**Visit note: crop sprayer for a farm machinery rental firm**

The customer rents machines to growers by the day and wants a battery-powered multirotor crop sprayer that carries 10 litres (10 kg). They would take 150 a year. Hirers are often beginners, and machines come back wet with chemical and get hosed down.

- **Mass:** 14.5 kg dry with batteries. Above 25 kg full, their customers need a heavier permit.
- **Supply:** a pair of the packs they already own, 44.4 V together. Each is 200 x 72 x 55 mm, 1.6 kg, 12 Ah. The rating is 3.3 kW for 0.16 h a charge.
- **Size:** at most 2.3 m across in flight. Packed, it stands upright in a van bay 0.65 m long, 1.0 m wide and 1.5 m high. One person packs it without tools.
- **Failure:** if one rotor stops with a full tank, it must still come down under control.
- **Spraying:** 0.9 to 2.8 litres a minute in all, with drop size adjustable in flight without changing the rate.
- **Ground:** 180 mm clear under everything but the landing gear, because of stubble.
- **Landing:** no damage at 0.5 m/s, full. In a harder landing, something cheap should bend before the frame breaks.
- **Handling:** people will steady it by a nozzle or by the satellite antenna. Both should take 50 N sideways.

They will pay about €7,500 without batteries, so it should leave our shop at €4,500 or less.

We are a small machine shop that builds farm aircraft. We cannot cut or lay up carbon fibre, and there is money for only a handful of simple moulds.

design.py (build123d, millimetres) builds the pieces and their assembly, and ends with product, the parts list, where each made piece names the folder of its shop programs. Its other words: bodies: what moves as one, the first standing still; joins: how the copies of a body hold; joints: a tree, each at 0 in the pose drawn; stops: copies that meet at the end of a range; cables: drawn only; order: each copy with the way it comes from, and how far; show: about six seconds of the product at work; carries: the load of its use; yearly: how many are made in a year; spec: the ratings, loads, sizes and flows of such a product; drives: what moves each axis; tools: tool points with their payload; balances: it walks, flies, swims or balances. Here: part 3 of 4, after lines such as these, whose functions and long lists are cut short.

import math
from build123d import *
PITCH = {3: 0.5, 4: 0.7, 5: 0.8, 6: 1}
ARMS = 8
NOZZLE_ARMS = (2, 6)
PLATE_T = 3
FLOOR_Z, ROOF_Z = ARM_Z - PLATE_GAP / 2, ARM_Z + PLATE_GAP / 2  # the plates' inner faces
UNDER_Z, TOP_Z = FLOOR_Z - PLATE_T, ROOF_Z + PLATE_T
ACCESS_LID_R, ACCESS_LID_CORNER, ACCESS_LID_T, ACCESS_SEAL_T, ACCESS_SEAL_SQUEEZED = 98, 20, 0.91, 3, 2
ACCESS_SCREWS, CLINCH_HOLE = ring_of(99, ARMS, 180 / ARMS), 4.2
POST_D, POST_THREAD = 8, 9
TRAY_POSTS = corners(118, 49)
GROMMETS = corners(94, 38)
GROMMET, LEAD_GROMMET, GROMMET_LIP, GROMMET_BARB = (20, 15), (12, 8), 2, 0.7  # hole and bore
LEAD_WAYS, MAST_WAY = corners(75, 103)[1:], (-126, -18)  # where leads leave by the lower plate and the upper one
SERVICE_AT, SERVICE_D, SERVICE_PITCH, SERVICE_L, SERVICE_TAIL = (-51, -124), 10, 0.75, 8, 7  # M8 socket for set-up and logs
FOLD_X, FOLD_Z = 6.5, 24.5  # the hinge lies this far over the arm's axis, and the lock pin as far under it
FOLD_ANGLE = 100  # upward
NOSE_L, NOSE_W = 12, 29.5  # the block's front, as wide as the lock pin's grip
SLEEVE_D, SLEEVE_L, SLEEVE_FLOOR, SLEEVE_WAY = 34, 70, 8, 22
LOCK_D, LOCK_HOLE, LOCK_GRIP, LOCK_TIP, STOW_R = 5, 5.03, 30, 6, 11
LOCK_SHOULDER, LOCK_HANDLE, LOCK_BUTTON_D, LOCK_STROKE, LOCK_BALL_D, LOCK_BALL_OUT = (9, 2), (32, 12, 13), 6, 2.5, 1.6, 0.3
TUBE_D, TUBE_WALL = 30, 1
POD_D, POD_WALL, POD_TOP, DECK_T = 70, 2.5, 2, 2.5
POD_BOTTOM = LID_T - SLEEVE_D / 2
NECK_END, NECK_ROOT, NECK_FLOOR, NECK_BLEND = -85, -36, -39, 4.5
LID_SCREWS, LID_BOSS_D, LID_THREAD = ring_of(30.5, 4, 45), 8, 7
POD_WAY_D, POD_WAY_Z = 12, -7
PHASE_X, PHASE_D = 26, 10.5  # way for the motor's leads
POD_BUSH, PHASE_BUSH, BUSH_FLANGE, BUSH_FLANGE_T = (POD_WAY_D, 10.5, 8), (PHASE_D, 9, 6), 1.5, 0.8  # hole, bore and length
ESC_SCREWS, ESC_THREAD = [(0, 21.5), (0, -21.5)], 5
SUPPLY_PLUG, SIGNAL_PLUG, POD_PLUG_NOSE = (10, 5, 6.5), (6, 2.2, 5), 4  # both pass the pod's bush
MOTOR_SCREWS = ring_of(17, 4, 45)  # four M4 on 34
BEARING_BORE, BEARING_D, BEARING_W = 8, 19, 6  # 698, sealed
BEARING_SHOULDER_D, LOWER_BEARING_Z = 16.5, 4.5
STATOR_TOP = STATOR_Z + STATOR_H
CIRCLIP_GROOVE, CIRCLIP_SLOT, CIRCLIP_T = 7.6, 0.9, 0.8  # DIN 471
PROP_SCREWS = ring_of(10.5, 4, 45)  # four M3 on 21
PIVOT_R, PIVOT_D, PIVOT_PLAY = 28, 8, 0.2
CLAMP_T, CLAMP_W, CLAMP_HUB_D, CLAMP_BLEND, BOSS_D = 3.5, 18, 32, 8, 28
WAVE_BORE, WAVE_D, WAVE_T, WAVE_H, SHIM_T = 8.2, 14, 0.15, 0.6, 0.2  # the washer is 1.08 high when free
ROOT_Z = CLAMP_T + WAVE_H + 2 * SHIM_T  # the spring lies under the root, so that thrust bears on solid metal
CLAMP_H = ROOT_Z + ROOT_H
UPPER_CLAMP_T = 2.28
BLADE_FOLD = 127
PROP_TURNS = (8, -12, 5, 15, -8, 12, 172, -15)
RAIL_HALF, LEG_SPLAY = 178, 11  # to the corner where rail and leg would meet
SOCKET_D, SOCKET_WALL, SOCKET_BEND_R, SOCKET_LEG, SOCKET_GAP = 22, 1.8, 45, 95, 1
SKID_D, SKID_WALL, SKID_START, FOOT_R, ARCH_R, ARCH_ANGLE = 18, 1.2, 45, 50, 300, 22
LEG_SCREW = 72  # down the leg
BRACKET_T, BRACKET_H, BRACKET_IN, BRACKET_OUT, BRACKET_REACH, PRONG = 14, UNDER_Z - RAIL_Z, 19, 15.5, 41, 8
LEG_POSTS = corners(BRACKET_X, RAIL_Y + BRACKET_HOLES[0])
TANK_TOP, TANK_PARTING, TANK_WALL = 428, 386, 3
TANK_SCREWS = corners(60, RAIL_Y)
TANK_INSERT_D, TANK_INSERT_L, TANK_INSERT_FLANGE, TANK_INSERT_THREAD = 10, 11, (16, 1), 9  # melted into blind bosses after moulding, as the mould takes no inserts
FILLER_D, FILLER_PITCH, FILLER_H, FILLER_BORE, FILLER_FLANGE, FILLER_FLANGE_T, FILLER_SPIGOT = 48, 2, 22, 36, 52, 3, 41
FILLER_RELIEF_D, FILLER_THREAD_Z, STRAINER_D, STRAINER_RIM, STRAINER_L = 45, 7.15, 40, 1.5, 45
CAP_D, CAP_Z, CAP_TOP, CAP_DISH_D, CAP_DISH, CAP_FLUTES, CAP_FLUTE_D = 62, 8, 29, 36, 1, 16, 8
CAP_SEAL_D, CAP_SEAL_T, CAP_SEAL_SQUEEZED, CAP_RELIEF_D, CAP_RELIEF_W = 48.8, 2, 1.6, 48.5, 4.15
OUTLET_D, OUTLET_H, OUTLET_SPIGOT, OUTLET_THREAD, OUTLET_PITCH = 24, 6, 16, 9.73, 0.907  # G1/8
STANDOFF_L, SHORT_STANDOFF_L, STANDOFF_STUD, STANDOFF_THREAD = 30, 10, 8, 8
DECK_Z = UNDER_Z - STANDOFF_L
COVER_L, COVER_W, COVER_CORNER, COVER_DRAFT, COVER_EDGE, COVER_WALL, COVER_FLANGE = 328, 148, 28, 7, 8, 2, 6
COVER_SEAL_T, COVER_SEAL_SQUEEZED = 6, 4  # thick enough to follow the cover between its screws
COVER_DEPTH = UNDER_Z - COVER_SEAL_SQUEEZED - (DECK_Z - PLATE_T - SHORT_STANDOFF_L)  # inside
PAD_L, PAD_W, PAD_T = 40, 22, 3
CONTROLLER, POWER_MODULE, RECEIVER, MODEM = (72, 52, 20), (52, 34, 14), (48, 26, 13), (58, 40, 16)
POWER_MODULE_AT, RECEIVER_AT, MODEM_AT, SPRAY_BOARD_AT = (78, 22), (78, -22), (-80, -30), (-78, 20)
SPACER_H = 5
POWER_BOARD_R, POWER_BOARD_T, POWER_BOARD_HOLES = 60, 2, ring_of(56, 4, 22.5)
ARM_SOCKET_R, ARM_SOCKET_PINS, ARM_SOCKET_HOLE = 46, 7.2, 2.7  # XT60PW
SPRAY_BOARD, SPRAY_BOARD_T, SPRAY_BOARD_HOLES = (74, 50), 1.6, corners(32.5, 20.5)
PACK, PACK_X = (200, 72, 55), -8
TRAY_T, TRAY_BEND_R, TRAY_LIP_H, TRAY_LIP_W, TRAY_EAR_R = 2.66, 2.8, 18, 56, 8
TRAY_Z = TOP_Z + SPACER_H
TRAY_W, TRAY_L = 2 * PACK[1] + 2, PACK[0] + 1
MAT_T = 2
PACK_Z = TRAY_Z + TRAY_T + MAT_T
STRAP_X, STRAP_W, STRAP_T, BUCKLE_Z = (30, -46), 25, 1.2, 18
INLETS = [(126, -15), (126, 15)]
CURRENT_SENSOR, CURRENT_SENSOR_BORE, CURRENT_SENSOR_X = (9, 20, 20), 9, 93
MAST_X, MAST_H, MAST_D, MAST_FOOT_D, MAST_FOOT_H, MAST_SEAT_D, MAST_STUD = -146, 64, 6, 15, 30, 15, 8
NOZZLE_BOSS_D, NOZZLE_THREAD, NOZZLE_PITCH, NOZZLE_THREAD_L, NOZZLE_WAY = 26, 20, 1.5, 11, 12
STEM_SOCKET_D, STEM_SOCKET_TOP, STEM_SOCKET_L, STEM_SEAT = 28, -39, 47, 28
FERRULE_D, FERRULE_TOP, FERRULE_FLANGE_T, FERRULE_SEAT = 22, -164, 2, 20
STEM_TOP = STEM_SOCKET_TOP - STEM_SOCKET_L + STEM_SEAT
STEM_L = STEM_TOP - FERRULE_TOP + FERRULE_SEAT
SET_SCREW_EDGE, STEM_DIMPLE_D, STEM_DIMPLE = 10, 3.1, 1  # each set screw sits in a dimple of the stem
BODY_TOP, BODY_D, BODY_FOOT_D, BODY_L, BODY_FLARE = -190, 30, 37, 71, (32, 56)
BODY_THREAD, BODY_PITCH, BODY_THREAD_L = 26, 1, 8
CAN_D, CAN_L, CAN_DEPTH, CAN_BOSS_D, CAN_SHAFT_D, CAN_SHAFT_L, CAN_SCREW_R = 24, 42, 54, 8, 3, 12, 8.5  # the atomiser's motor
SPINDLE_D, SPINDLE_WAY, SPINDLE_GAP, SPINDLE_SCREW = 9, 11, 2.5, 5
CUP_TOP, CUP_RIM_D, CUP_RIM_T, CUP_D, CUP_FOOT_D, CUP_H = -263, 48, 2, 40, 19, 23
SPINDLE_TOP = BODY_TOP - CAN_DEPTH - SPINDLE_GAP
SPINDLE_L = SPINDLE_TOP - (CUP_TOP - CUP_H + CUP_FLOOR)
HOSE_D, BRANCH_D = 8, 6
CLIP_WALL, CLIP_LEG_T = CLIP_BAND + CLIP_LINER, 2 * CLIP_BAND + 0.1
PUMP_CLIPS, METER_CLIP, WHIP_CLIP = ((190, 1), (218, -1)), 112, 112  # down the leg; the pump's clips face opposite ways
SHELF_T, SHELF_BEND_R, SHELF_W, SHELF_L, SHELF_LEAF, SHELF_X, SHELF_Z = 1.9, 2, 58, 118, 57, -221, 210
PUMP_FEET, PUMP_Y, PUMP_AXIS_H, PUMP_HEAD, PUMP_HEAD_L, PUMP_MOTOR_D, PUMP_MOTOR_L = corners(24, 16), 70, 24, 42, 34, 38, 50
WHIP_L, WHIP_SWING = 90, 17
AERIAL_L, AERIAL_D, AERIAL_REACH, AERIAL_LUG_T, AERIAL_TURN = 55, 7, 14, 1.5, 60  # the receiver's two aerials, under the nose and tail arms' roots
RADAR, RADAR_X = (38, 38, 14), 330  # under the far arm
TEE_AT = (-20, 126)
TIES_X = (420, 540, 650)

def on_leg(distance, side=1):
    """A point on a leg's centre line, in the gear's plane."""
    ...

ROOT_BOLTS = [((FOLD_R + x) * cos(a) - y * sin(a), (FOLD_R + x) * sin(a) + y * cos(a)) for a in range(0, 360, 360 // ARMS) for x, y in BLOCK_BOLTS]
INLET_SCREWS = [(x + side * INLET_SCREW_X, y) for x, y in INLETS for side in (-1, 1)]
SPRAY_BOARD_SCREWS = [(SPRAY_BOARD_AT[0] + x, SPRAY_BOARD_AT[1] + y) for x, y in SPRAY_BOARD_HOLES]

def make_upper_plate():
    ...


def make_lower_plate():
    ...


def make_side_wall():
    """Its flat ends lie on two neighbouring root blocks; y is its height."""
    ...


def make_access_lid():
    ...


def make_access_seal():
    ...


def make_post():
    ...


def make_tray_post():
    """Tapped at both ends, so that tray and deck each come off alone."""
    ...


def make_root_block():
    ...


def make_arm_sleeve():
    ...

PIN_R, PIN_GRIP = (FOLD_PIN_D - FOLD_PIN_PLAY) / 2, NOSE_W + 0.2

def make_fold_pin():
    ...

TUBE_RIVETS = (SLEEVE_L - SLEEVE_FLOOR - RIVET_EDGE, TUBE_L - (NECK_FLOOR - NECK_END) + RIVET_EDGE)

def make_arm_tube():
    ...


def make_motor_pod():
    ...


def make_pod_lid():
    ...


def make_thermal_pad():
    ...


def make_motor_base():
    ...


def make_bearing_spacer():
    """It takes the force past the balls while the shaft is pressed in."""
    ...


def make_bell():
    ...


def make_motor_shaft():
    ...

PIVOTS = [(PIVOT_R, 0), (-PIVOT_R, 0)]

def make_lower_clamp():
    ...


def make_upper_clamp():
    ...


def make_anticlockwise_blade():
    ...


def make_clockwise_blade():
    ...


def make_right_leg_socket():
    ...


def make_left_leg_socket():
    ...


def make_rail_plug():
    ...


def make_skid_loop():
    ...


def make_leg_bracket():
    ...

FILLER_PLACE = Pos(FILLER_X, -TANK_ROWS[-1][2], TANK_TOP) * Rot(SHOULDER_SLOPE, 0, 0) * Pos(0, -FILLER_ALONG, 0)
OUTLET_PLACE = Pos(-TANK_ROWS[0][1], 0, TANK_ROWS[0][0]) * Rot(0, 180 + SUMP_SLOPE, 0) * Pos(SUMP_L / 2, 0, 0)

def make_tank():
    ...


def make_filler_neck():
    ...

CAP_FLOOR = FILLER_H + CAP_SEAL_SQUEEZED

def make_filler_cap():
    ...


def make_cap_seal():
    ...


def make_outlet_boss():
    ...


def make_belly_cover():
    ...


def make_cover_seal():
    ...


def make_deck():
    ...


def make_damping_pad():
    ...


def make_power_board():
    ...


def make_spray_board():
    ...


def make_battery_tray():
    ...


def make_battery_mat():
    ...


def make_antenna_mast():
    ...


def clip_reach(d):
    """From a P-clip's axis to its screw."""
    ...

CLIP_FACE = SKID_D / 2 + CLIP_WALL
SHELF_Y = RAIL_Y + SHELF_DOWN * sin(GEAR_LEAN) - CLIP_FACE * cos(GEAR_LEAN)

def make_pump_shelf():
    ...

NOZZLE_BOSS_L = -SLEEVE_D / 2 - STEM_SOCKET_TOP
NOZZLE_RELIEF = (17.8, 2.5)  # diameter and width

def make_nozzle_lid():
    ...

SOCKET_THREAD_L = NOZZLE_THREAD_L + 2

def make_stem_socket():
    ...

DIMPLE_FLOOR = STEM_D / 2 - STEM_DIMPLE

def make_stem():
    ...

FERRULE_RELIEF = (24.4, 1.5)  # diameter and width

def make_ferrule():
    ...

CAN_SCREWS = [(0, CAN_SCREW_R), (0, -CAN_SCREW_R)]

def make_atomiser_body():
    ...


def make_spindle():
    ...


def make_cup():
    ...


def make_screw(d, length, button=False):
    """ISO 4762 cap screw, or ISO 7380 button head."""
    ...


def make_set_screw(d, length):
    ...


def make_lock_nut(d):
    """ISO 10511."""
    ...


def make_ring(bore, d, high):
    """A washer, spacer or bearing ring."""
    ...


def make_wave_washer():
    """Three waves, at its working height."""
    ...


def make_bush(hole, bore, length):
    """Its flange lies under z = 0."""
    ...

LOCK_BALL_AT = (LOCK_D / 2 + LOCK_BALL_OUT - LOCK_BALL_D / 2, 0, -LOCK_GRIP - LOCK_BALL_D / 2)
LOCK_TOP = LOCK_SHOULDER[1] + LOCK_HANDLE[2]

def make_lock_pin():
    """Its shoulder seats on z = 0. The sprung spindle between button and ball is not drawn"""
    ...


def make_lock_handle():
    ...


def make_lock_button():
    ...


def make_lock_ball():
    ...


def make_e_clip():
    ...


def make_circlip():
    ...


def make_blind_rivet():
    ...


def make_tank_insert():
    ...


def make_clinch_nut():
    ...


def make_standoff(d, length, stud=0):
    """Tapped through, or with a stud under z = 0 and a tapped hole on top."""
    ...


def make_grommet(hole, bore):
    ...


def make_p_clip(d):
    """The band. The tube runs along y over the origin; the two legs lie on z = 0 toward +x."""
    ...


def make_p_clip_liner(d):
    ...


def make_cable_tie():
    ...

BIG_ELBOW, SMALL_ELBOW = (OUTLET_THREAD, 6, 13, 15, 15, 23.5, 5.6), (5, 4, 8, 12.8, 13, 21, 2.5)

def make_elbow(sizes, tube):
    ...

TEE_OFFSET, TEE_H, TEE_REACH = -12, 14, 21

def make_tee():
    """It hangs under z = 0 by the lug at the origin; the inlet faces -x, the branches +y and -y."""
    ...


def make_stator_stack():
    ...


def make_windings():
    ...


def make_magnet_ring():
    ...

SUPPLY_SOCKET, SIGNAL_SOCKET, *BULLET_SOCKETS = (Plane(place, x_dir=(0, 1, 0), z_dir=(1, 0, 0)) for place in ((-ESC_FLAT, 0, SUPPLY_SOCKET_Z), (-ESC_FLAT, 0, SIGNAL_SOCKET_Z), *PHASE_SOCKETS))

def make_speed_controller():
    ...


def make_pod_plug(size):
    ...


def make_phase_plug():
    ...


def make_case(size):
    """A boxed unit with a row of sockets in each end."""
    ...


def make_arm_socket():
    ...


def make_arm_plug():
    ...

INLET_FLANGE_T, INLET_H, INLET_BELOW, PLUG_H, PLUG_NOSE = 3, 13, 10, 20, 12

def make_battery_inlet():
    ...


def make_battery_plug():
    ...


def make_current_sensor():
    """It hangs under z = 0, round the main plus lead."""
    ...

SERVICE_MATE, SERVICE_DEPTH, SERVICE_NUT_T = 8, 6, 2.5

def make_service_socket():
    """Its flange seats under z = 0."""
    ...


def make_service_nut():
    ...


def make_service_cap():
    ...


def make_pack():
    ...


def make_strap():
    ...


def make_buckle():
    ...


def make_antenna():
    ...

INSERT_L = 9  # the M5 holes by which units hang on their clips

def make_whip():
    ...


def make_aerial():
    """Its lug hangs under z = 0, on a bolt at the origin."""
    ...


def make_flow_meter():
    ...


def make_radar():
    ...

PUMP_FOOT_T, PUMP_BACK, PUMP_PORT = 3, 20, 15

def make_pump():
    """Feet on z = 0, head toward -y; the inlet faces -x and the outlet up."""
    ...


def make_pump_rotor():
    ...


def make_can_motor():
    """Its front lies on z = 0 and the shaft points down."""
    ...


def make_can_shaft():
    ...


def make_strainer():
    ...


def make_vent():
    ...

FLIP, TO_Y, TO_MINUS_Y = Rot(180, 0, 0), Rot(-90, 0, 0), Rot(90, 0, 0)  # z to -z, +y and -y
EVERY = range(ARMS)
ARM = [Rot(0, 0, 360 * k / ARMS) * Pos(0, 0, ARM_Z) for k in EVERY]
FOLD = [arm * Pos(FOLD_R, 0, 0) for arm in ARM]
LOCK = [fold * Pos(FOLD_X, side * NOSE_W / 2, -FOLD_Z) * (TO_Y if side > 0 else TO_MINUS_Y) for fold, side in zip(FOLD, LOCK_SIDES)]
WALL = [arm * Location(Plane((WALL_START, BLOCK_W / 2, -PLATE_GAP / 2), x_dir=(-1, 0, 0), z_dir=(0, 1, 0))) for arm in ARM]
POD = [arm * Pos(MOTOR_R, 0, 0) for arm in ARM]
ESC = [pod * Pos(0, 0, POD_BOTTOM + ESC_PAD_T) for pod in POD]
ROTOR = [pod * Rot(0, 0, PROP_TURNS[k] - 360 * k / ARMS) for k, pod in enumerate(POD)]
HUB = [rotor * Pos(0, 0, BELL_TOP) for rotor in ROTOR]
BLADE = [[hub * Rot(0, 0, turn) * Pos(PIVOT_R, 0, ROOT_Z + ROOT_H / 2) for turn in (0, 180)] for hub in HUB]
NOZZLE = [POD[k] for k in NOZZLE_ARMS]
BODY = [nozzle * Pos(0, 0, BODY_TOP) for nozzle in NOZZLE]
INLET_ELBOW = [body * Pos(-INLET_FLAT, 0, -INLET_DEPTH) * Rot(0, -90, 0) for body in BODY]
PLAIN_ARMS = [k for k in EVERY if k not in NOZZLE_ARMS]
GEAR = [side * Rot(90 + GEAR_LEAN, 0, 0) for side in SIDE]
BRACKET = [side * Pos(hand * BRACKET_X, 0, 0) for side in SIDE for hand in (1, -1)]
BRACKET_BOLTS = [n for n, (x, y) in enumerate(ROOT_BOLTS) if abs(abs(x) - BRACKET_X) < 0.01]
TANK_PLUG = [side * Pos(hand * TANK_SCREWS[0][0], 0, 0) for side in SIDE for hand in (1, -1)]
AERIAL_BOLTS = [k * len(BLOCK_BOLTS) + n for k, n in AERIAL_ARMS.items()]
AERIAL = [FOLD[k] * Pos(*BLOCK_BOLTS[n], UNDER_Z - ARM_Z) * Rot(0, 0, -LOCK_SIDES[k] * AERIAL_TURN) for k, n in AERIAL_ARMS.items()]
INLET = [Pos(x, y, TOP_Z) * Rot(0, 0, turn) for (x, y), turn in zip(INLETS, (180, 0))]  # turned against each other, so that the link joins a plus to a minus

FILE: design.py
ACCESS_Z = TOP_Z + ACCESS_SEAL_SQUEEZED
BOARD_Z = FLOOR_Z + SPACER_H + POWER_BOARD_T
SOCKET = [Rot(0, 0, 360 * k / ARMS) * Pos(ARM_SOCKET_R, 0, BOARD_Z) for k in EVERY]
COVER = Pos(0, 0, UNDER_Z - COVER_SEAL_SQUEEZED - COVER_WALL) * FLIP
PUMP = Pos(SHELF_X, PUMP_Y, SHELF_Z + SHELF_T) * Rot(0, 0, 180)
OUTLET_ELBOW = OUTLET_PLACE * Pos(0, 0, OUTLET_H) * Rot(0, 0, 50)
TEE = Pos(*TEE_AT, UNDER_Z)
UNIT_Z = DECK_Z + PAD_T
PADS = [(0, 14), (0, -14), POWER_MODULE_AT, RECEIVER_AT, MODEM_AT]


def leg_clip(gear, side, distance, inward=True):
    """A P-clip on a leg, flat to the inner side of the gear's plane, with its screw toward the middle or away from it."""
    turn = side * LEG_SPLAY + (180 if (side > 0) == inward else 0)
    return gear * Pos(*on_leg(distance, side), CLIP_FACE) * Rot(0, 0, turn) * FLIP


LEG_CLIPS = [*(leg_clip(GEAR[0], -1, s, hand > 0) for s, hand in PUMP_CLIPS), leg_clip(GEAR[0], -1, METER_CLIP, False), leg_clip(GEAR[1], 1, WHIP_CLIP, False)]
RADAR_CLIP = ARM[NOZZLE_ARMS[0]] * Pos(RADAR_X, 0, -TUBE_D / 2 - CLIP_WALL) * Rot(0, 0, -90)
CLIP_SCREWS = [*(clip * Pos(clip_reach(SKID_D), 0, 0) for clip in LEG_CLIPS), RADAR_CLIP * Pos(clip_reach(TUBE_D), 0, 0)]
METER, WHIP, RADAR_PLACE = CLIP_SCREWS[2], CLIP_SCREWS[3] * Rot(0, 0, 180 - WHIP_SWING), CLIP_SCREWS[4]

if __name__ == "__main__":
    root_block, sleeve, fold_pin, side_wall, tube, pod, lid, pad = (make() for make in (make_root_block, make_arm_sleeve, make_fold_pin, make_side_wall, make_arm_tube, make_motor_pod, make_pod_lid, make_thermal_pad))
    lock_pin, lock_handle, lock_button, lock_ball, bearing_spacer, phase_plug = (make() for make in (make_lock_pin, make_lock_handle, make_lock_button, make_lock_ball, make_bearing_spacer, make_phase_plug))
    grommet, lead_grommet, supply_plug, signal_plug, washer = make_grommet(*GROMMET), make_grommet(*LEAD_GROMMET), make_pod_plug(SUPPLY_PLUG), make_pod_plug(SIGNAL_PLUG), make_ring(5.3, 10, 1)
    base, bell, shaft, stack, windings, magnets, controller, circlip = (make() for make in (make_motor_base, make_bell, make_motor_shaft, make_stator_stack, make_windings, make_magnet_ring, make_speed_controller, make_circlip))
    lower_clamp, upper_clamp, anticlockwise, clockwise, post, bracket, skid = (make() for make in (make_lower_clamp, make_upper_clamp, make_anticlockwise_blade, make_clockwise_blade, make_post, make_leg_bracket, make_skid_loop))
    right_socket, left_socket, rail_plug, e_clip, rivet, tank_insert, clinch_nut, aerial = (make() for make in (make_right_leg_socket, make_left_leg_socket, make_rail_plug, make_e_clip, make_blind_rivet, make_tank_insert, make_clinch_nut, make_aerial))
    nozzle_lid, stem_socket, stem, ferrule, atomiser, spindle, cup = (make() for make in (make_nozzle_lid, make_stem_socket, make_stem, make_ferrule, make_atomiser_body, make_spindle, make_cup))
    can, can_shaft, tie, arm_socket, arm_plug, inlet, plug = (make() for make in (make_can_motor, make_can_shaft, make_cable_tie, make_arm_socket, make_arm_plug, make_battery_inlet, make_battery_plug))
    pack, strap, buckle, damping_pad, inlet_elbow = make_pack(), make_strap(), make_buckle(), make_damping_pad(), make_elbow(SMALL_ELBOW, BRANCH_D)
    leg_p_clip, leg_liner, tray_post, pod_bush, phase_bush = make_p_clip(SKID_D), make_p_clip_liner(SKID_D), make_tray_post(), make_bush(*POD_BUSH), make_bush(*PHASE_BUSH)
    inner_ring, outer_ring, wave_washer, shim = make_ring(BEARING_BORE, 11.5, BEARING_W), make_ring(12, BEARING_D, BEARING_W), make_wave_washer(), make_ring(PIVOT_D + 0.06, WAVE_D, SHIM_T)
    tray_spacer, board_spacer, standoff, short_standoff = make_ring(4.3, POST_D, SPACER_H), make_standoff(3, SPACER_H), make_standoff(4, STANDOFF_L, STANDOFF_STUD), make_standoff(4, SHORT_STANDOFF_L, STANDOFF_STUD)
    m3_nut, m4_nut, m5_nut = (make_lock_nut(d) for d in (3, 4, 5))
    set_screw = {length: make_set_screw(3, length) for length in (3, 4, 6)}
    cap_screw = {size: make_screw(*size) for size in ((3, 12), (3, 16), (4, 10), (4, 16), (4, 50))}
    button = {size: make_screw(*size, True) for size in ((3, 6), (3, 8), (3, 20), (4, 8), (4, 10), (4, 30), (5, 8), (5, 12), (5, 30), (5, 35))}
    bearing_z = (LOWER_BEARING_Z, STATOR_TOP - BEARING_W)
    assembly = Compound(children=[
        Pos(0, 0, UNDER_Z) * make_lower_plate(),  # Lower plate-1
        Pos(0, 0, ROOF_Z) * make_upper_plate(),  # Upper plate-1
        *[Pos(x, y, FLOOR_Z) * post for x, y in LEG_POSTS],  # Post
        *[Pos(x, y, FLOOR_Z) * tray_post for x, y in TRAY_POSTS],  # Tray post
        *[Pos(x, y, FLOOR_Z) * grommet for x, y in GROMMETS],  # Grommet
        *[Pos(x, y, FLOOR_Z) * lead_grommet for x, y in LEAD_WAYS],  # Lead grommet
        Pos(*MAST_WAY, TOP_Z) * lead_grommet,  # Lead grommet-4
        *[fold * root_block for fold in FOLD],  # Root block
        *[place * side_wall for place in WALL],  # Side wall
        *[Pos(x, y, TOP_Z) * cap_screw[4, 50] for x, y in ROOT_BOLTS + LEG_POSTS],  # Frame bolt
        *[Pos(x, y, UNDER_Z - AERIAL_LUG_T * (n in AERIAL_BOLTS)) * FLIP * m4_nut for n, (x, y) in enumerate(ROOT_BOLTS) if n not in BRACKET_BOLTS],  # Frame nut
        *[place * aerial for place in AERIAL],  # Receiver aerial
        *[Pos(x, y, ROOF_Z) * FLIP * clinch_nut for x, y in ACCESS_SCREWS],  # Access nut
        Pos(0, 0, ACCESS_Z - ACCESS_SEAL_T) * make_access_seal(),  # Access seal-1
        Pos(0, 0, ACCESS_Z) * make_access_lid(),  # Access lid-1
        *[Pos(x, y, ACCESS_Z + ACCESS_LID_T) * button[3, 8] for x, y in ACCESS_SCREWS],  # Access screw
        Pos(*SERVICE_AT, ROOF_Z) * make_service_socket(),  # Service socket-1
        Pos(*SERVICE_AT, TOP_Z) * make_service_nut(),  # Service nut-1
        Pos(*SERVICE_AT, ROOF_Z + SERVICE_L) * make_service_cap(),  # Service cap-1
        *[fold * Pos(FOLD_X, -NOSE_W / 2, FOLD_Z) * TO_Y * fold_pin for fold in FOLD],  # Fold pin
        *[fold * Pos(FOLD_X, PIN_GRIP - NOSE_W / 2, FOLD_Z) * TO_Y * Rot(0, 0, 90) * e_clip for fold in FOLD],  # Fold clip
        *[fold * sleeve for fold in FOLD],  # Arm sleeve
        *[place * lock_pin for place in LOCK],  # Lock pin
        *[place * lock_handle for place in LOCK],  # Lock handle
        *[place * lock_button for place in LOCK],  # Lock button
        *[place * Pos(*LOCK_BALL_AT) * lock_ball for place in LOCK],  # Lock ball
        *[fold * Pos(SLEEVE_FLOOR, 0, 0) * tube for fold in FOLD],  # Arm tube
        *[fold * Pos(SLEEVE_FLOOR + x, 0, 0) * turn * Pos(0, 0, SLEEVE_D / 2) * rivet for fold in FOLD for x in TUBE_RIVETS for turn in (TO_Y, TO_MINUS_Y)],  # Rivet
        *[place * pod for place in POD],  # Motor pod
        *[place * Pos(NECK_FLOOR, 0, POD_WAY_Z) * Rot(0, 90, 0) * pod_bush for place in POD],  # Pod bush
        *[place * Pos(PHASE_X, 0, POD_TOP - DECK_T) * phase_bush for place in POD],  # Phase bush
        *[POD[k] * Pos(0, 0, -SLEEVE_D / 2) * lid for k in PLAIN_ARMS],  # Pod lid
        *[place * Pos(x, y, -SLEEVE_D / 2) * FLIP * button[3, 8] for place in POD for x, y in LID_SCREWS],  # Lid screw
        *[place * Pos(0, 0, POD_BOTTOM) * pad for place in POD],  # Thermal pad
        *[place * controller for place in ESC],  # Speed controller
        *[place * Location(SUPPLY_SOCKET) * supply_plug for place in ESC],  # Supply plug
        *[place * Location(SIGNAL_SOCKET) * signal_plug for place in ESC],  # Signal plug
        *[place * Location(socket) * phase_plug for place in ESC for socket in BULLET_SOCKETS],  # Phase plug
        *[place * Pos(x, y, -SLEEVE_D / 2) * FLIP * button[3, 6] for place in POD for x, y in ESC_SCREWS],  # Controller screw
        *[place * base for place in POD],  # Motor base
        *[place * Pos(x, y, POD_TOP - DECK_T) * FLIP * button[4, 8] for place in POD for x, y in MOTOR_SCREWS],  # Motor screw
        *[place * Pos(0, 0, z) * outer_ring for place in POD for z in bearing_z],  # Bearing outer ring
        *[place * Pos(0, 0, z) * inner_ring for place in POD for z in bearing_z],  # Bearing inner ring
        *[place * Pos(0, 0, LOWER_BEARING_Z + BEARING_W) * bearing_spacer for place in POD],  # Bearing spacer
        *[place * stack for place in POD],  # Stator stack
        *[place * windings for place in POD],  # Stator windings
        *[rotor * magnets for rotor in ROTOR],  # Magnet ring
        *[rotor * bell for rotor in ROTOR],  # Bell
        *[rotor * shaft for rotor in ROTOR],  # Motor shaft
        *[rotor * Pos(0, 0, LOWER_BEARING_Z - CIRCLIP_T) * circlip for rotor in ROTOR],  # Circlip
        *[hub * lower_clamp for hub in HUB],  # Lower clamp
        *[hub * Pos(0, 0, CLAMP_H) * upper_clamp for hub in HUB],  # Upper clamp
        *[hub * Pos(x, y, CLAMP_H + UPPER_CLAMP_T) * button[3, 20] for hub in HUB for x, y in PROP_SCREWS],  # Hub screw
        *[hub * Pos(x, y, CLAMP_H + UPPER_CLAMP_T) * button[4, 10] for hub in HUB for x, y in PIVOTS],  # Blade screw
        *[hub * Pos(x, y, CLAMP_T) * shim for hub in HUB for x, y in PIVOTS],  # Lower shim
        *[hub * Pos(x, y, CLAMP_T + SHIM_T) * wave_washer for hub in HUB for x, y in PIVOTS],  # Wave washer
        *[hub * Pos(x, y, ROOT_Z - SHIM_T) * shim for hub in HUB for x, y in PIVOTS],  # Upper shim
        *[place * anticlockwise for pair in BLADE[0::2] for place in pair],  # Anticlockwise blade
        *[place * clockwise for pair in BLADE[1::2] for place in pair],  # Clockwise blade
        *[place * Pos(0, 0, -SLEEVE_D / 2) * nozzle_lid for place in NOZZLE],  # Nozzle lid
        *[place * Pos(0, 0, STEM_SOCKET_TOP) * stem_socket for place in NOZZLE],  # Stem socket
        *[place * Pos(0, 0, STEM_TOP - STEM_L) * stem for place in NOZZLE],  # Stem
        *[place * Pos(DIMPLE_FLOOR + 6, 0, STEM_SOCKET_TOP - STEM_SOCKET_L + SET_SCREW_EDGE) * Rot(0, 90, 0) * set_screw[6] for place in NOZZLE],  # Socket set screw
        *[place * Pos(DIMPLE_FLOOR + 4, 0, FERRULE_TOP - SET_SCREW_EDGE) * Rot(0, 90, 0) * set_screw[4] for place in NOZZLE],  # Ferrule set screw
        *[body * ferrule for body in BODY],  # Ferrule
        *[body * atomiser for body in BODY],  # Atomiser body
        *[body * Pos(0, 0, -CAN_DEPTH) * can for body in BODY],  # Atomiser motor
        *[body * Pos(0, 0, -CAN_DEPTH) * can_shaft for body in BODY],  # Atomiser shaft
        *[body * Pos(x, y, -BODY_L) * FLIP * button[3, 20] for body in BODY for x, y in CAN_SCREWS],  # Atomiser screw
        *[place * inlet_elbow for place in INLET_ELBOW],  # Nozzle elbow
        *[place * Pos(0, 0, SPINDLE_TOP - SPINDLE_L) * spindle for place in NOZZLE],  # Spindle
        *[place * Pos(CAN_SHAFT_D / 2 + 3, 0, SPINDLE_TOP - SPINDLE_SCREW) * Rot(0, 90, 0) * set_screw[3] for place in NOZZLE],  # Spindle set screw
        *[place * Pos(0, 0, CUP_TOP) * cup for place in NOZZLE],  # Cup
        *[place * Pos(0, 0, CUP_TOP - CUP_H) * FLIP * m4_nut for place in NOZZLE],  # Cup nut
        *[ARM[k] * Pos(x, 0, 0) * Rot(0, 0, turn) * tie for k, turn in zip(NOZZLE_ARMS, (180, 0)) for x in TIES_X],  # Hose tie
        Pos(0, 0, BOARD_Z - POWER_BOARD_T) * make_power_board(),  # Power board-1
        *[Pos(x, y, FLOOR_Z) * board_spacer for x, y in POWER_BOARD_HOLES],  # Board spacer

        *[Pos(x, y, DECK_Z) * board_spacer for x, y in SPRAY_BOARD_SCREWS],  # Board spacer
        *[Pos(x, y, UNDER_Z) * FLIP * cap_screw[3, 16] for x, y in POWER_BOARD_HOLES],  # Board screw
        *[Pos(x, y, DECK_Z - PLATE_T) * FLIP * cap_screw[3, 16] for x, y in SPRAY_BOARD_SCREWS],  # Board screw
        *[Pos(x, y, BOARD_Z) * m3_nut for x, y in POWER_BOARD_HOLES],  # Board nut
        *[Pos(x, y, DECK_Z + SPACER_H + SPRAY_BOARD_T) * m3_nut for x, y in SPRAY_BOARD_SCREWS],  # Board nut
        *[place * arm_socket for place in SOCKET],  # Arm socket
        *[place * arm_plug for place in SOCKET],  # Arm plug
        *[Pos(x, y, TOP_Z) * tray_spacer for x, y in TRAY_POSTS],  # Tray spacer
        Pos(0, 0, TRAY_Z) * make_battery_tray(),  # Battery tray-1
        Pos(PACK_X, 0, PACK_Z - MAT_T) * make_battery_mat(),  # Battery mat-1
        *[Pos(x, y, TRAY_Z + TRAY_T) * cap_screw[4, 16] for x, y in TRAY_POSTS],  # Tray screw
        *[Pos(PACK_X, side * (TRAY_W - PACK[1]) / 2, PACK_Z) * pack for side in (-1, 1)],  # Battery pack
        *[Pos(x, 0, TRAY_Z) * strap for x in STRAP_X],  # Strap
        *[Pos(x, -TRAY_W / 2 - STRAP_T, PACK_Z + BUCKLE_Z) * buckle for x in STRAP_X],  # Buckle
        *[place * inlet for place in INLET],  # Battery inlet
        *[place * plug for place in INLET],  # Battery plug
        Pos(CURRENT_SENSOR_X, INLETS[1][1], ROOF_Z) * make_current_sensor(),  # Current sensor-1
        *[Pos(x, y, TOP_Z + INLET_FLANGE_T) * cap_screw[3, 12] for x, y in INLET_SCREWS],  # Inlet screw
        *[Pos(x, y, ROOF_Z) * FLIP * Rot(0, 0, 30) * m3_nut for x, y in INLET_SCREWS],  # Inlet nut
        Pos(MAST_X, 0, TOP_Z) * make_antenna_mast(),  # Antenna mast-1
        Pos(MAST_X, 0, ROOF_Z) * FLIP * cap_screw[4, 10],  # Mast screw-1
        Pos(MAST_X, 0, TOP_Z + MAST_H) * make_antenna(),  # Satellite antenna-1
        *[Pos(x, y, UNDER_Z) * FLIP * standoff for x, y in TRAY_POSTS],  # Deck standoff
        Pos(0, 0, DECK_Z - PLATE_T) * make_deck(),  # Deck-1
        *[Pos(x, y, DECK_Z - PLATE_T) * FLIP * short_standoff for x, y in TRAY_POSTS],  # Cover standoff
        *[Pos(x, y, DECK_Z) * damping_pad for x, y in PADS],  # Damping pad
        Pos(0, 0, UNIT_Z) * make_case(CONTROLLER),  # Flight controller-1
        Pos(*POWER_MODULE_AT, UNIT_Z) * make_case(POWER_MODULE),  # Power module-1
        Pos(*RECEIVER_AT, UNIT_Z) * make_case(RECEIVER),  # Receiver-1
        Pos(*MODEM_AT, UNIT_Z) * make_case(MODEM),  # Modem-1
        Pos(*SPRAY_BOARD_AT, DECK_Z + SPACER_H) * make_spray_board(),  # Spray board-1
        COVER * Pos(0, 0, -COVER_WALL - COVER_SEAL_T) * make_cover_seal(),  # Cover seal-1
        COVER * make_belly_cover(),  # Belly cover-1
        *[COVER * Pos(x, y, COVER_DEPTH) * button[4, 8] for x, y in TRAY_POSTS],  # Cover screw
        *[place * bracket for place in BRACKET],  # Leg bracket
        *[place * Pos(0, BRACKET_OUT, 0) * TO_Y * button[5, 35] for place in BRACKET],  # Bracket bolt
        *[gear * right_socket for gear in GEAR],  # Right leg socket
        *[gear * left_socket for gear in GEAR],  # Left leg socket
        *[gear * skid for gear in GEAR],  # Skid loop
        *[gear * Pos(*on_leg(LEG_SCREW, side), -SOCKET_D / 2) * FLIP * button[4, 30] for gear in GEAR for side in (1, -1)],  # Leg screw
        *[gear * Pos(*on_leg(LEG_SCREW, side), SOCKET_D / 2) * m4_nut for gear in GEAR for side in (1, -1)],  # Leg nut
        make_tank(),  # Tank-1
        *[Pos(x, y, TANK_TOP) * tank_insert for x, y in TANK_SCREWS],  # Tank insert
        *[place * rail_plug for place in TANK_PLUG],  # Rail plug
        *[place * TO_Y * rail_plug for place in BRACKET],  # Rail plug
        *[place * Pos(0, 0, SOCKET_D / 2) * washer for place in TANK_PLUG],  # Tank washer
        *[place * Pos(0, 0, SOCKET_D / 2 + 1) * button[5, 30] for place in TANK_PLUG],  # Tank screw
        FILLER_PLACE * make_filler_neck(),  # Filler neck-1
        FILLER_PLACE * Pos(0, 0, FILLER_H) * make_strainer(),  # Strainer-1
        FILLER_PLACE * make_filler_cap(),  # Filler cap-1
        FILLER_PLACE * Pos(0, 0, CAP_FLOOR - CAP_SEAL_T) * make_cap_seal(),  # Cap seal-1
        FILLER_PLACE * Pos(0, 0, CAP_TOP - CAP_DISH) * make_vent(),  # Vent-1
        OUTLET_PLACE * make_outlet_boss(),  # Outlet boss-1
        OUTLET_ELBOW * make_elbow(BIG_ELBOW, HOSE_D),  # Outlet elbow-1
        *[place * leg_p_clip for place in LEG_CLIPS],  # Leg clip
        *[place * leg_liner for place in LEG_CLIPS],  # Leg clip liner
        RADAR_CLIP * make_p_clip(TUBE_D),  # Radar clip-1
        RADAR_CLIP * make_p_clip_liner(TUBE_D),  # Radar clip liner-1
        *[place * Pos(0, 0, CLIP_LEG_T) * button[5, 12] for place in CLIP_SCREWS[:2]],  # Shelf screw
        *[place * Pos(0, 0, -SHELF_T) * FLIP * m5_nut for place in CLIP_SCREWS[:2]],  # Shelf nut
        *[place * Pos(0, 0, CLIP_LEG_T) * button[5, 8] for place in CLIP_SCREWS[2:]],  # Clip screw
        Pos(SHELF_X, SHELF_Y, SHELF_Z) * make_pump_shelf(),  # Pump shelf-1
        PUMP * make_pump(),  # Pump-1
        PUMP * Pos(0, PUMP_BACK, PUMP_AXIS_H) * TO_Y * make_pump_rotor(),  # Pump rotor-1
        *[PUMP * Pos(x, y, PUMP_FOOT_T) * cap_screw[3, 12] for x, y in PUMP_FEET],  # Pump screw
        *[PUMP * Pos(x, y, -SHELF_T) * FLIP * m3_nut for x, y in PUMP_FEET],  # Pump nut
        METER * make_flow_meter(),  # Flow meter-1
        WHIP * make_whip(),  # Whip antenna-1
        RADAR_PLACE * make_radar(),  # Height radar-1
        TEE * make_tee(),  # Tee-1
        TEE * Pos(0, 0, -TEE_H / 2) * FLIP * cap_screw[3, 16],  # Tee screw-1
        TEE * Pos(0, 0, PLATE_T) * m3_nut,  # Tee nut-1
    ])


# ---------------------------------------------------------------- the product

def at(place, x=0, y=0, z=0):
    return [round(v, 3) for v in (place * Pos(x, y, z)).position]


def way(place, x=0, y=0, z=1):
    return [round(v, 5) for v in ((place * Pos(x, y, z)).position - place.position).normalized()]


def copies(name, count, group=0):
    """The names of the copies that belong to one arm, side or other group."""
    return [f"{name}-{group * count + n + 1}" for n in range(count)]


def own(k, *names):
    return [f"{name}-{k + 1}" for name in names]


def blades(k):
    return copies("Clockwise blade" if k % 2 else "Anticlockwise blade", 2, k // 2)


def lid_of(k):
    return f"Nozzle lid-{NOZZLE_ARMS.index(k) + 1}" if k in NOZZLE_ARMS else f"Pod lid-{PLAIN_ARMS.index(k) + 1}"


def made(name, material, finish, **more):
    return {name: {"folder": name.lower().replace(" ", "_"), "material": material, "finish": finish, **more}}


def bought(name, what, material=None, finish=None, grams=None, **more):
    return {name: {"bought": what, **{key: v for key, v in (("material", material), ("finish", finish), ("grams", grams)) if v}, **more}}


def thread(male, d, start, end, pitch=None):
    return {"male": male, "d": d, "pitch": pitch or PITCH[d], "from": list(start), "to": list(end)}


def axial(male, d, z0, z1, pitch=None):
    return thread(male, d, (0, 0, z0), (0, 0, z1), pitch)


def bought_standoff(name, length, grams):
    return bought(name, f"male-female hexagon standoff M4 x {length} + {STANDOFF_STUD}, 7 across flats, aluminium", "aluminium", "aluminium", grams,
                  threads=[axial(True, 4, -1, -STANDOFF_STUD), axial(False, 4, length, length - STANDOFF_THREAD)])


AL, HARD_AL, SHEET_AL, LAMINATE, GLASS_LAMINATE = "aluminium 6061-T6", "aluminium 7075-T6", "aluminium 5052-H32", "phenolic laminate", "G10 laminate"
BLACK, ANODISED, CARBON, BLUE, CREAM = "#232428 paint", "#1e1f22 anodised aluminium", "#1c1d20 plastic", "#1f8fd0 plastic", "#e4e0bc plastic"
MOTOR = "frameless outrunner motor 6215, 150 KV, 24 slots and 28 poles, 50 V, 20 A lasting and 30 A at peak"
PUMP_NAME = "brushless motor with driver and diaphragm pump head, 44 V 60 W, 3.2 l/min at 3.3 bar, with pressure cut-out and 8 mm push-in ports"
CAN_NAME = "coreless brushed DC motor 24 x 42 in a stainless can, with sealed ball bearings and two-pin socket, 12 V 15 W, 8000 rpm"
LEG_CLIP_NAME, ARM_CLIP_NAME = (f"P-clip for a {d} tube, rubber-lined stainless band 12 x 0.8, M5" for d in (SKID_D, TUBE_D))
STRAP_NAME = "battery strap 25 x 500 with ladder buckle"
LOCK_NAME = "push-button ball lock pin 5 x 30 with one ball and a T handle, stainless, 10 kN in double shear"
SERVICE_NAME = "sealed panel socket M8 for USB, 4 pins, 30 V 3 A, with nut and screw cap"
SHIM = ("shim ring 8 x 14 x 0.2, steel, DIN 988", "steel strip, cold rolled", "steel", 0.163)

PIECES = {
    **made("Lower plate", GLASS_LAMINATE, CARBON), **made("Upper plate", GLASS_LAMINATE, CARBON), **made("Deck", LAMINATE, CARBON), **made("Post", AL, ANODISED), **made("Tray post", AL, ANODISED),
    **made("Root block", AL, ANODISED), **made("Arm sleeve", AL, ANODISED), **made("Fold pin", "stainless steel 420", "stainless steel"),
    **made("Side wall", SHEET_AL, ANODISED), **made("Access lid", SHEET_AL, ANODISED), **made("Access seal", "foam", "black rubber"),
    **made("Bearing spacer", HARD_AL, "aluminium"), **made("Arm tube", HARD_AL, ANODISED), **made("Motor pod", AL, ANODISED), **made("Pod lid", SHEET_AL, ANODISED),
    **made("Thermal pad", "silicone", "grey rubber"), **made("Motor base", AL, ANODISED), **made("Bell", AL, ANODISED), **made("Motor shaft", "stainless steel 420", "steel"),
    **made("Lower clamp", HARD_AL, "aluminium"), **made("Upper clamp", HARD_AL, ANODISED), **made("Anticlockwise blade", "PA6-GF30", CARBON), **made("Clockwise blade", "PA6-GF30", CARBON),
    **made("Nozzle lid", HARD_AL, ANODISED, threads=[axial(True, NOZZLE_THREAD, -NOZZLE_BOSS_L - NOZZLE_RELIEF[1], -NOZZLE_BOSS_L - NOZZLE_THREAD_L, NOZZLE_PITCH)]),
    **made("Stem socket", AL, "#8c1830 anodised aluminium", threads=[axial(False, NOZZLE_THREAD, 0, -SOCKET_THREAD_L, NOZZLE_PITCH)]), **made("Stem", AL, ANODISED),
    **made("Ferrule", AL, "#5a3a1c anodised aluminium", threads=[axial(True, BODY_THREAD, -FERRULE_RELIEF[1], -BODY_THREAD_L, BODY_PITCH)]),
    **made("Atomiser body", "acetal (POM)", BLUE, threads=[axial(False, BODY_THREAD, 0, -BODY_THREAD_L - 2, BODY_PITCH)]),
    **made("Spindle", "stainless steel 303", "stainless steel"), **made("Cup", "acetal (POM)", "#1b4a72 plastic"),
    **made("Power board", "FR4", "green"), **made("Spray board", "FR4", "green"), **made("Battery tray", SHEET_AL, ANODISED), **made("Antenna mast", HARD_AL, ANODISED),
    **made("Damping pad", "foam", "dark grey rubber"), **made("Battery mat", "foam", "black rubber"), **made("Cover seal", "foam", "black rubber"), **made("Belly cover", "ASA", "#b9bcc0 plastic"),
    **made("Leg bracket", AL, ANODISED), **made("Right leg socket", AL, BLACK), **made("Left leg socket", AL, BLACK), **made("Skid loop", AL, "white paint"), **made("Rail plug", HARD_AL, ANODISED),
    **made("Tank", "HDPE", CREAM), **made("Filler neck", "HDPE", CREAM, threads=[axial(True, FILLER_D, FILLER_THREAD_Z, FILLER_H, FILLER_PITCH)]), **made("Outlet boss", "HDPE", CREAM),
    **made("Filler cap", "HDPE", BLUE, threads=[axial(False, FILLER_D, CAP_Z, CAP_FLOOR - CAP_RELIEF_W, FILLER_PITCH)]), **made("Cap seal", "rubber FKM", "black rubber"), **made("Pump shelf", SHEET_AL, ANODISED),
    **bought("Stator stack", MOTOR, "laminated silicon steel", "steel", 110), **bought("Stator windings", MOTOR, "copper", "copper", 75), **bought("Magnet ring", MOTOR, "steel ring with neodymium magnets", BLACK, 85),
    **bought("Bearing outer ring", "BEARING 698"), **bought("Bearing inner ring", "BEARING 698"),
    **bought("Circlip", "shaft circlip DIN 471 8 x 0.8, groove 7.6 x 0.9", "spring steel", "blackened spring steel", 0.235, flexible=True),
    **bought("Speed controller", "potted speed controller 50 A, 6 to 12 cells, round 50, on an aluminium base, with sockets", "aluminium and epoxy", "black plastic", 42, threads=[thread(False, 3, (x, y, 0), (x, y, ESC_THREAD)) for x, y in ESC_SCREWS]),
    **bought("Flight controller", "flight controller with inertial unit and RTK receiver, 5 V 3 W", "aluminium", "dark grey paint", 110),
    **bought("Power module", "power module 44 V to 5 V 3 A, with battery monitor", "aluminium", BLACK, 45), **bought("Receiver", "radio control receiver 2.4 GHz, 5 V", "ABS", "black plastic", 15),
    **bought("Modem", "4G data modem, 5 V 2 W", "aluminium", BLACK, 50),
    **bought("Satellite antenna", "satellite antenna with compass, 72 mm, 5 V", "ASA", "black plastic", 48, threads=[axial(False, 5, 0, MAST_STUD + 1.5)]),
    **bought("Whip antenna", "4G whip antenna 90 mm", "TPU", "black plastic", 9, threads=[axial(False, 5, 0, 1 - INSERT_L)]),
    **bought("Height radar", "24 GHz radar altimeter, 5 V 1 W", "ASA", "black plastic", 35, threads=[axial(False, 5, 0, -INSERT_L)]),
    **bought("Flow meter", "turbine flow meter 0.3 to 6 l/min, 5 V, 8 mm push-in ports", "pom", "light grey plastic", 26, threads=[axial(False, 5, 0, -INSERT_L)]),
    **bought("Pump", PUMP_NAME, "PA6-GF30", "black plastic", 270), **bought("Pump rotor", PUMP_NAME, "steel", BLACK, 45),
    **bought("Atomiser motor", CAN_NAME, "stainless steel", "stainless steel", 83, threads=[thread(False, 3, (x, y, 0), (x, y, 4)) for x, y in CAN_SCREWS]), **bought("Atomiser shaft", CAN_NAME, "stainless steel", "steel", 2),
    **bought("Battery pack", "lithium polymer battery 6S 22.2 V 12 Ah 20C, with balance lead, protection, fuse link and thermistor", "lithium polymer", "#e9e9ee plastic", 1600),
    **bought("Strap", STRAP_NAME, "webbing", "black fabric", 14, flexible=True), **bought("Buckle", STRAP_NAME, "pom", "black plastic", 3),
    **bought("Battery inlet", "QS10 panel socket, 500 V, 180 A lasting and 300 A for a minute", "PA6 with copper contacts", "red plastic", 28),
    **bought("Battery plug", "QS10 anti-spark plug, 500 V, 180 A lasting and 300 A for a minute", "PA6 with copper contacts", "red plastic", 26),
    **bought("Current sensor", "Hall current sensor 250 A with a 9 mm window, 5 V", "PBT", "blue plastic", 9),
    **bought("Supply plug", "XT30 plug, 500 V 30 A", "PA6 with brass contacts", "yellow plastic", 0.9), **bought("Signal plug", "keyed two-pin plug, 50 V 1 A", "PA6 with brass contacts", "white plastic", 0.1),
    **bought("Phase plug", "3.5 mm bullet plug in its sleeve, 500 V 40 A", "brass", "black plastic", 0.7),
    **bought("Service socket", SERVICE_NAME, "brass, nickel plated", "nickel", 5.8, threads=[axial(True, SERVICE_D, 0, SERVICE_L, SERVICE_PITCH), axial(False, SERVICE_MATE, SERVICE_L, SERVICE_L - SERVICE_DEPTH - 1, 1)]),
    **bought("Service nut", SERVICE_NAME, "brass, nickel plated", "nickel", 1, threads=[axial(False, SERVICE_D, 0, SERVICE_NUT_T, SERVICE_PITCH)]),
    **bought("Service cap", SERVICE_NAME, "PA6", "black plastic", 0.8, threads=[axial(True, SERVICE_MATE, 0, -SERVICE_DEPTH, 1)]),
    **bought("Receiver aerial", "2.4 GHz sleeve dipole antenna 55 mm, on a steel screw lug", "TPU and steel", "black plastic", 5),
    **bought("Lock pin", LOCK_NAME, "stainless steel 304", "stainless steel", 7.5), **bought("Lock handle", LOCK_NAME, "PA6", "black plastic", 4.7),
    **bought("Lock button", LOCK_NAME, "aluminium", "aluminium", 0.4), **bought("Lock ball", LOCK_NAME, "stainless steel", "stainless steel", 0.02),
    **bought("Arm socket", "XT60PW board socket, 500 V 30 A", "PA6 with brass contacts", "yellow plastic", 4), **bought("Arm plug", "XT60 plug, 500 V 30 A", "PA6", "yellow plastic", 4),
    **bought("Strainer", "filler strainer 35 x 45, 50 mesh", "PP", "white plastic", 6),
    **bought("Vent", "M5 tank breather with duckbill valve", "PP", BLUE, 0.4, threads=[axial(True, 5, 0, -4)]),
    **bought("Outlet elbow", "push-in elbow G1/8, 8 mm tube, swivelling, 10 bar", "pom", "black plastic", 12, threads=[axial(True, OUTLET_THREAD, 0, -BIG_ELBOW[1], OUTLET_PITCH)]),
    **bought("Nozzle elbow", "push-in elbow M5, 6 mm tube, with 0.3 bar anti-drip valve", "pom", "black plastic", 7, threads=[axial(True, 5, 0, -SMALL_ELBOW[1])]),
    **bought("Tee", "push-in tee 8 to 6 and 6 mm, with screw lug", "pom", "black plastic", 11),
    **bought("Leg clip", LEG_CLIP_NAME, "stainless steel", BLACK, 6, flexible=True), **bought("Leg clip liner", LEG_CLIP_NAME, "rubber EPDM", "black rubber", 1.4, flexible=True),
    **bought("Radar clip", ARM_CLIP_NAME, "stainless steel", BLACK, 10, flexible=True), **bought("Radar clip liner", ARM_CLIP_NAME, "rubber EPDM", "black rubber", 2.3, flexible=True),
    **bought("Hose tie", "cable tie 3.6 x 200, nylon, 180 N", "pa66", "black plastic", 0.96, flexible=True),
    **bought("Grommet", "snap-in rubber grommet for a 20 mm hole, 20 x 15, 3 mm panel", "rubber", "black rubber", 2, flexible=True),
    **bought("Lead grommet", "snap-in rubber grommet for a 12 mm hole, 12 x 8, 3 mm panel", "rubber", "black rubber", 0.8, flexible=True),
    **bought("Rivet", "blind rivet 3.2 x 6, dome, aluminium, grip 1.5 to 3.5", "aluminium AlMg3.5", BLACK, 0.34, set=True),
    **bought("Tank insert", "blind heat-set insert M5, 10 x 11, knurled and barbed, with a 16 mm flange, stainless", "stainless steel", "stainless steel", 6.8,
             threads=[axial(False, 5, TANK_INSERT_FLANGE[1], -TANK_INSERT_THREAD)]),
    **bought("Access nut", "broaching nut M3 for laminate, knurled, for a 4.2 mm hole, stainless", "stainless steel", "stainless steel", 0.33, threads=[axial(False, 3, 1.5, -0.9)]),
    **bought_standoff("Deck standoff", STANDOFF_L, 3.5), **bought_standoff("Cover standoff", SHORT_STANDOFF_L, 1.1),
    **bought("Tray spacer", "aluminium round spacer M4 x 5, plain, outside 8", "aluminium", "aluminium", 0.48), **bought("Board spacer", "hexagon standoff M3 x 5, female-female, 5.5 across flats, brass", "brass", "brass", 0.85, threads=[axial(False, 3, 0, SPACER_H)]),
    **bought("Fold clip", "DIN6799 4"), **bought("Lower shim", *SHIM), **bought("Upper shim", *SHIM),
    **bought("Wave washer", "wave spring washer 8 x 14 x 0.15, for 8 mm shaft, 25 N", "spring steel", "bright steel", 0.119, flexible=True),
    **bought("Pod bush", "flanged cable bush for a 12 mm hole, 10.5 x 8, nylon", "PA6", "black plastic", 0.28), **bought("Phase bush", "flanged cable bush for a 10.5 mm hole, 9 x 6, nylon", "PA6", "black plastic", 0.19),
    **{name: {"bought": size, "finish": "stainless steel"} for size, names in {
        "ISO4762 M3x12": ("Inlet screw", "Pump screw"), "ISO4762 M3x16": ("Board screw", "Tee screw"), "ISO4762 M4x10 with thread lock": ("Mast screw",), "ISO4762 M4x50 with thread lock in tapped holes": ("Frame bolt",), "ISO4762 M4x16": ("Tray screw",),
        "ISO7380 M3x6": ("Controller screw",), "ISO7380 M3x8": ("Lid screw", "Access screw"), "ISO7380 M3x20": ("Hub screw", "Atomiser screw"), "ISO7380 M4x8": ("Motor screw", "Cover screw"), "ISO7380 M4x10": ("Blade screw",), "ISO7380 M4x30": ("Leg screw",),
        "ISO7380 M5x8": ("Clip screw",), "ISO7380 M5x12": ("Shelf screw",), "ISO7380 M5x30": ("Tank screw",), "ISO7380 M5x35": ("Bracket bolt",), "ISO7089 M5": ("Tank washer",),
        "ISO4026 M3x6": ("Socket set screw",), "ISO4026 M3x4": ("Ferrule set screw",), "ISO4026 M3x3": ("Spindle set screw",),
        "ISO10511 M3": ("Board nut", "Inlet nut", "Pump nut", "Tee nut"), "ISO10511 M4": ("Frame nut", "Leg nut", "Cup nut"), "ISO7040 M5": ("Shelf nut",)}.items() for name in names},
}

ABOVE, BELOW = [0, 0, 1], [0, 0, -1]
UNITS = ["Flight controller-1", "Flight controller-1", "Power module-1", "Receiver-1", "Modem-1"]  # on each damping pad
BLADE_SPRING = ("Lower shim", "Wave washer", "Upper shim")
LEG_SOCKETS = [f"{hand} leg socket-{n}" for n in (1, 2) for hand in ("Right", "Left")]
# The bearings sit on a k5 shaft, and retaining compound holds their outer rings; the shaft is drawn at its nominal size
# Polyurethane sealant bonds the side walls, and closes their edges to both plates
# To fold an arm: set its blades in line with it, draw the lock pin, raise the arm past upright on to its heel, and put the pin in behind the hinge. The aircraft stays on its skids.
bodies, joins, joints, stops, drives = {"frame": ["Lower plate-1"]}, [], [], [], []

for k in EVERY:
    arm, rotor, fold, latch, release, ball = (f"{word} {k + 1}" for word in ("arm", "rotor", "fold", "latch", "release", "ball"))
    outer, inner = copies("Bearing outer ring", 2, k), copies("Bearing inner ring", 2, k)
    plugs = [*own(k, "Supply plug", "Signal plug"), *copies("Phase plug", 3, k)]
    bodies[arm] = [*own(k, "Arm sleeve", "Arm tube", "Motor pod", "Pod bush", "Phase bush", "Thermal pad", "Speed controller", "Motor base", "Stator stack", "Stator windings"), lid_of(k), *outer, *plugs,
                   *copies("Rivet", 4, k), *copies("Lid screw", 4, k), *copies("Controller screw", 2, k), *copies("Motor screw", 4, k)]
    bodies |= {latch: own(k, "Lock pin", "Lock handle"), release: own(k, "Lock button"), ball: own(k, "Lock ball")}
    bodies[rotor] = [*own(k, "Magnet ring", "Bell", "Motor shaft", "Bearing spacer", "Circlip", "Lower clamp", "Upper clamp"), *inner, *copies("Hub screw", 4, k),
                     *(copy for name in ("Blade screw", *BLADE_SPRING) for copy in copies(name, 2, k))]
    joins += [[*own(k, a, b), how] for a, b, how in (("Arm tube", "Arm sleeve", "glue"), ("Arm tube", "Motor pod", "glue"),
              ("Pod bush", "Motor pod", "glue"), ("Phase bush", "Motor pod", "glue"), ("Stator stack", "Motor base", "glue"), ("Magnet ring", "Bell", "glue"), ("Motor shaft", "Bell", "press"), ("Arm plug", "Arm socket", "press"))]
    joins += [*([f"Side wall-{k + 1}", seat, "glue"] for seat in ("Lower plate-1", f"Root block-{k + 1}", f"Root block-{(k + 1) % ARMS + 1}")), *([plug, f"Speed controller-{k + 1}", "press"] for plug in plugs)]
    joins += [[f"Arm socket-{k + 1}", "Power board-1", "solder"], *([ring, f"Motor base-{k + 1}", "glue"] for ring in outer), *([ring, f"Motor shaft-{k + 1}", "press"] for ring in inner)]
    in_line = (360 * k / ARMS - PROP_TURNS[k]) * (-1 if k % 2 else 1) % 180
    joints += [{"name": fold, "type": "hinge", "on": "frame", "moves": arm, "at": at(FOLD[k], FOLD_X, 0, FOLD_Z), "axis": way(ARM[k], 0, -1, 0), "range": [0, FOLD_ANGLE],
                "after": {release: LOCK_STROKE, ball: LOCK_BALL_OUT, latch: LOCK_GRIP + LOCK_TIP, rotor: in_line}, "holds_by": own(k, "Lock pin", "Arm sleeve")},
               {"name": latch, "type": "slide", "on": "frame", "moves": latch, "at": at(LOCK[k]), "axis": way(LOCK[k]), "range": [0, LOCK_GRIP + LOCK_TIP], "after": {release: LOCK_STROKE, ball: LOCK_BALL_OUT},
                "comes_out": True, "holds_by": own(k, "Lock ball", "Root block")},
               {"name": release, "type": "slide", "on": latch, "moves": release, "at": at(LOCK[k], z=LOCK_TOP), "axis": way(LOCK[k], z=-1), "range": [0, LOCK_STROKE], "holds_by": own(k, "Lock button", "Lock handle")},
               {"name": ball, "type": "slide", "on": latch, "moves": ball, "at": at(LOCK[k], *LOCK_BALL_AT), "axis": way(LOCK[k], -1, 0, 0), "range": [0, LOCK_BALL_OUT], "after": {release: LOCK_STROKE},
                "holds_by": own(k, "Lock ball", "Lock pin")},
               {"name": rotor, "type": "hinge", "on": arm, "moves": rotor, "at": at(POD[k], z=STATOR_TOP), "axis": BELOW if k % 2 else ABOVE}]
    stops += [*({"joint": fold, "at": end, "between": own(k, "Arm sleeve", "Root block")} for end in (0, FOLD_ANGLE)), {"joint": latch, "at": 0, "between": own(k, "Lock pin", "Root block")}]
    # At 150 KV the motor gives 0.064 N m an ampere, less 1 A of idling: 1.2 N m at 20 A and 1.8 at 30. Hovering full takes 1.0.
    drives.append({"joint": rotor, "by": own(k, "Stator stack", "Magnet ring"), "rated": 1.2, "peak": 1.7, "speed": 5100 * 6})
    for letter, blade, place, pressed in zip("ab", blades(k), BLADE[k], copies("Upper shim", 2, k)):
        name = f"blade {k + 1}{letter}"
        bodies[name] = [blade]
        joints.append({"name": name, "type": "hinge", "on": rotor, "moves": name, "at": at(place), "axis": ABOVE, "range": [-BLADE_FOLD, BLADE_FOLD], "holds_by": [pressed, blade]})
        stops += [{"joint": name, "at": end, "between": [blade, f"Lower clamp-{k + 1}"]} for end in (-BLADE_FOLD, BLADE_FOLD)]

for n, k in enumerate(NOZZLE_ARMS):
    arm, name = f"arm {k + 1}", f"atomiser {n + 1}"
    bodies[arm] += [*own(n, "Stem socket", "Stem", "Socket set screw", "Ferrule set screw", "Ferrule", "Atomiser body", "Atomiser motor", "Nozzle elbow"), *copies("Atomiser screw", 2, n), *copies("Hose tie", len(TIES_X), n)]
    bodies[name] = own(n, "Atomiser shaft", "Spindle", "Spindle set screw", "Cup", "Cup nut")
    joins += [*([*own(n, "Stem", end), "glue"] for end in ("Stem socket", "Ferrule")), *([tie, f"Arm tube-{k + 1}", "tie"] for tie in copies("Hose tie", len(TIES_X), n))]
    joints.append({"name": name, "type": "hinge", "on": arm, "moves": name, "at": at(BODY[n], z=-CAN_DEPTH), "axis": ABOVE})
    drives.append({"joint": name, "by": own(n, "Atomiser motor", "Atomiser shaft"), "rated": 0.014, "peak": 0.018, "speed": 8000 * 6})

bodies[f"arm {NOZZLE_ARMS[0] + 1}"] += ["Radar clip-1", "Radar clip liner-1", "Clip screw-3", "Height radar-1"]
bodies |= {"pump": ["Pump rotor-1"], "cap": ["Filler cap-1", "Cap seal-1", "Vent-1"]}
CAP_TURNS = (FILLER_H - CAP_Z) / FILLER_PITCH
joints += [{"name": "pump", "type": "hinge", "on": "frame", "moves": "pump", "at": at(PUMP, z=PUMP_AXIS_H), "axis": [0, 1, 0]},
           {"name": "cap", "type": "screw", "on": "frame", "moves": "cap", "at": at(FILLER_PLACE, z=FILLER_H), "axis": way(FILLER_PLACE), "pitch": FILLER_PITCH, "range": [0, 360 * CAP_TURNS], "comes_out": True}]
drives.append({"joint": "pump", "by": ["Pump-1", "Pump rotor-1"], "rated": 0.1, "peak": 0.2, "speed": 3000 * 6})
joins += [["Filler neck-1", "Tank-1", "weld"], ["Outlet boss-1", "Tank-1", "weld"], ["Cap seal-1", "Filler cap-1", "press"], ["Strainer-1", "Filler neck-1", "rests"], ["Cover seal-1", "Belly cover-1", "glue"],
          ["Radar clip liner-1", f"Arm tube-{NOZZLE_ARMS[0] + 1}", "clamp"], *([clip, f"Skid loop-{side}", "clamp"] for clip, side in zip(copies("Leg clip liner", 4), (1, 1, 1, 2))),
          *([grommet, "Lower plate-1", "snap"] for grommet in copies("Grommet", 4)), *([insert, "Tank-1", "press"] for insert in copies("Tank insert", 4)), *([pad, other, "glue"] for pad, unit in zip(copies("Damping pad", 5), UNITS) for other in ("Deck-1", unit)),
          *([grommet, f"{plate} plate-1", "snap"] for grommet, plate in zip(copies("Lead grommet", 4), ("Lower", "Lower", "Lower", "Upper"))), *([nut, "Upper plate-1", "press"] for nut in copies("Access nut", ARMS)),
          ["Access seal-1", "Access lid-1", "glue"], ["Current sensor-1", "Upper plate-1", "glue"], *([plug, socket, "press"] for plug, socket in zip(copies("Rail plug", 8), 2 * LEG_SOCKETS)),
          ["Battery mat-1", "Battery tray-1", "glue"], *([*own(n, "Battery plug", "Battery inlet"), "press"] for n in (0, 1)), *([strap, held, "tie"] for strap in copies("Strap", 2) for held in ("Battery tray-1", *copies("Battery pack", 2)))]


def put(names, side=None, travel=30, **more):
    return {"put": [names] if isinstance(names, str) else names, **({"from": side, "travel": travel} if side else {}), **more}


def group(name, *steps):
    return {"group": name, "steps": list(steps)}


def against(direction):
    return [-v for v in direction]
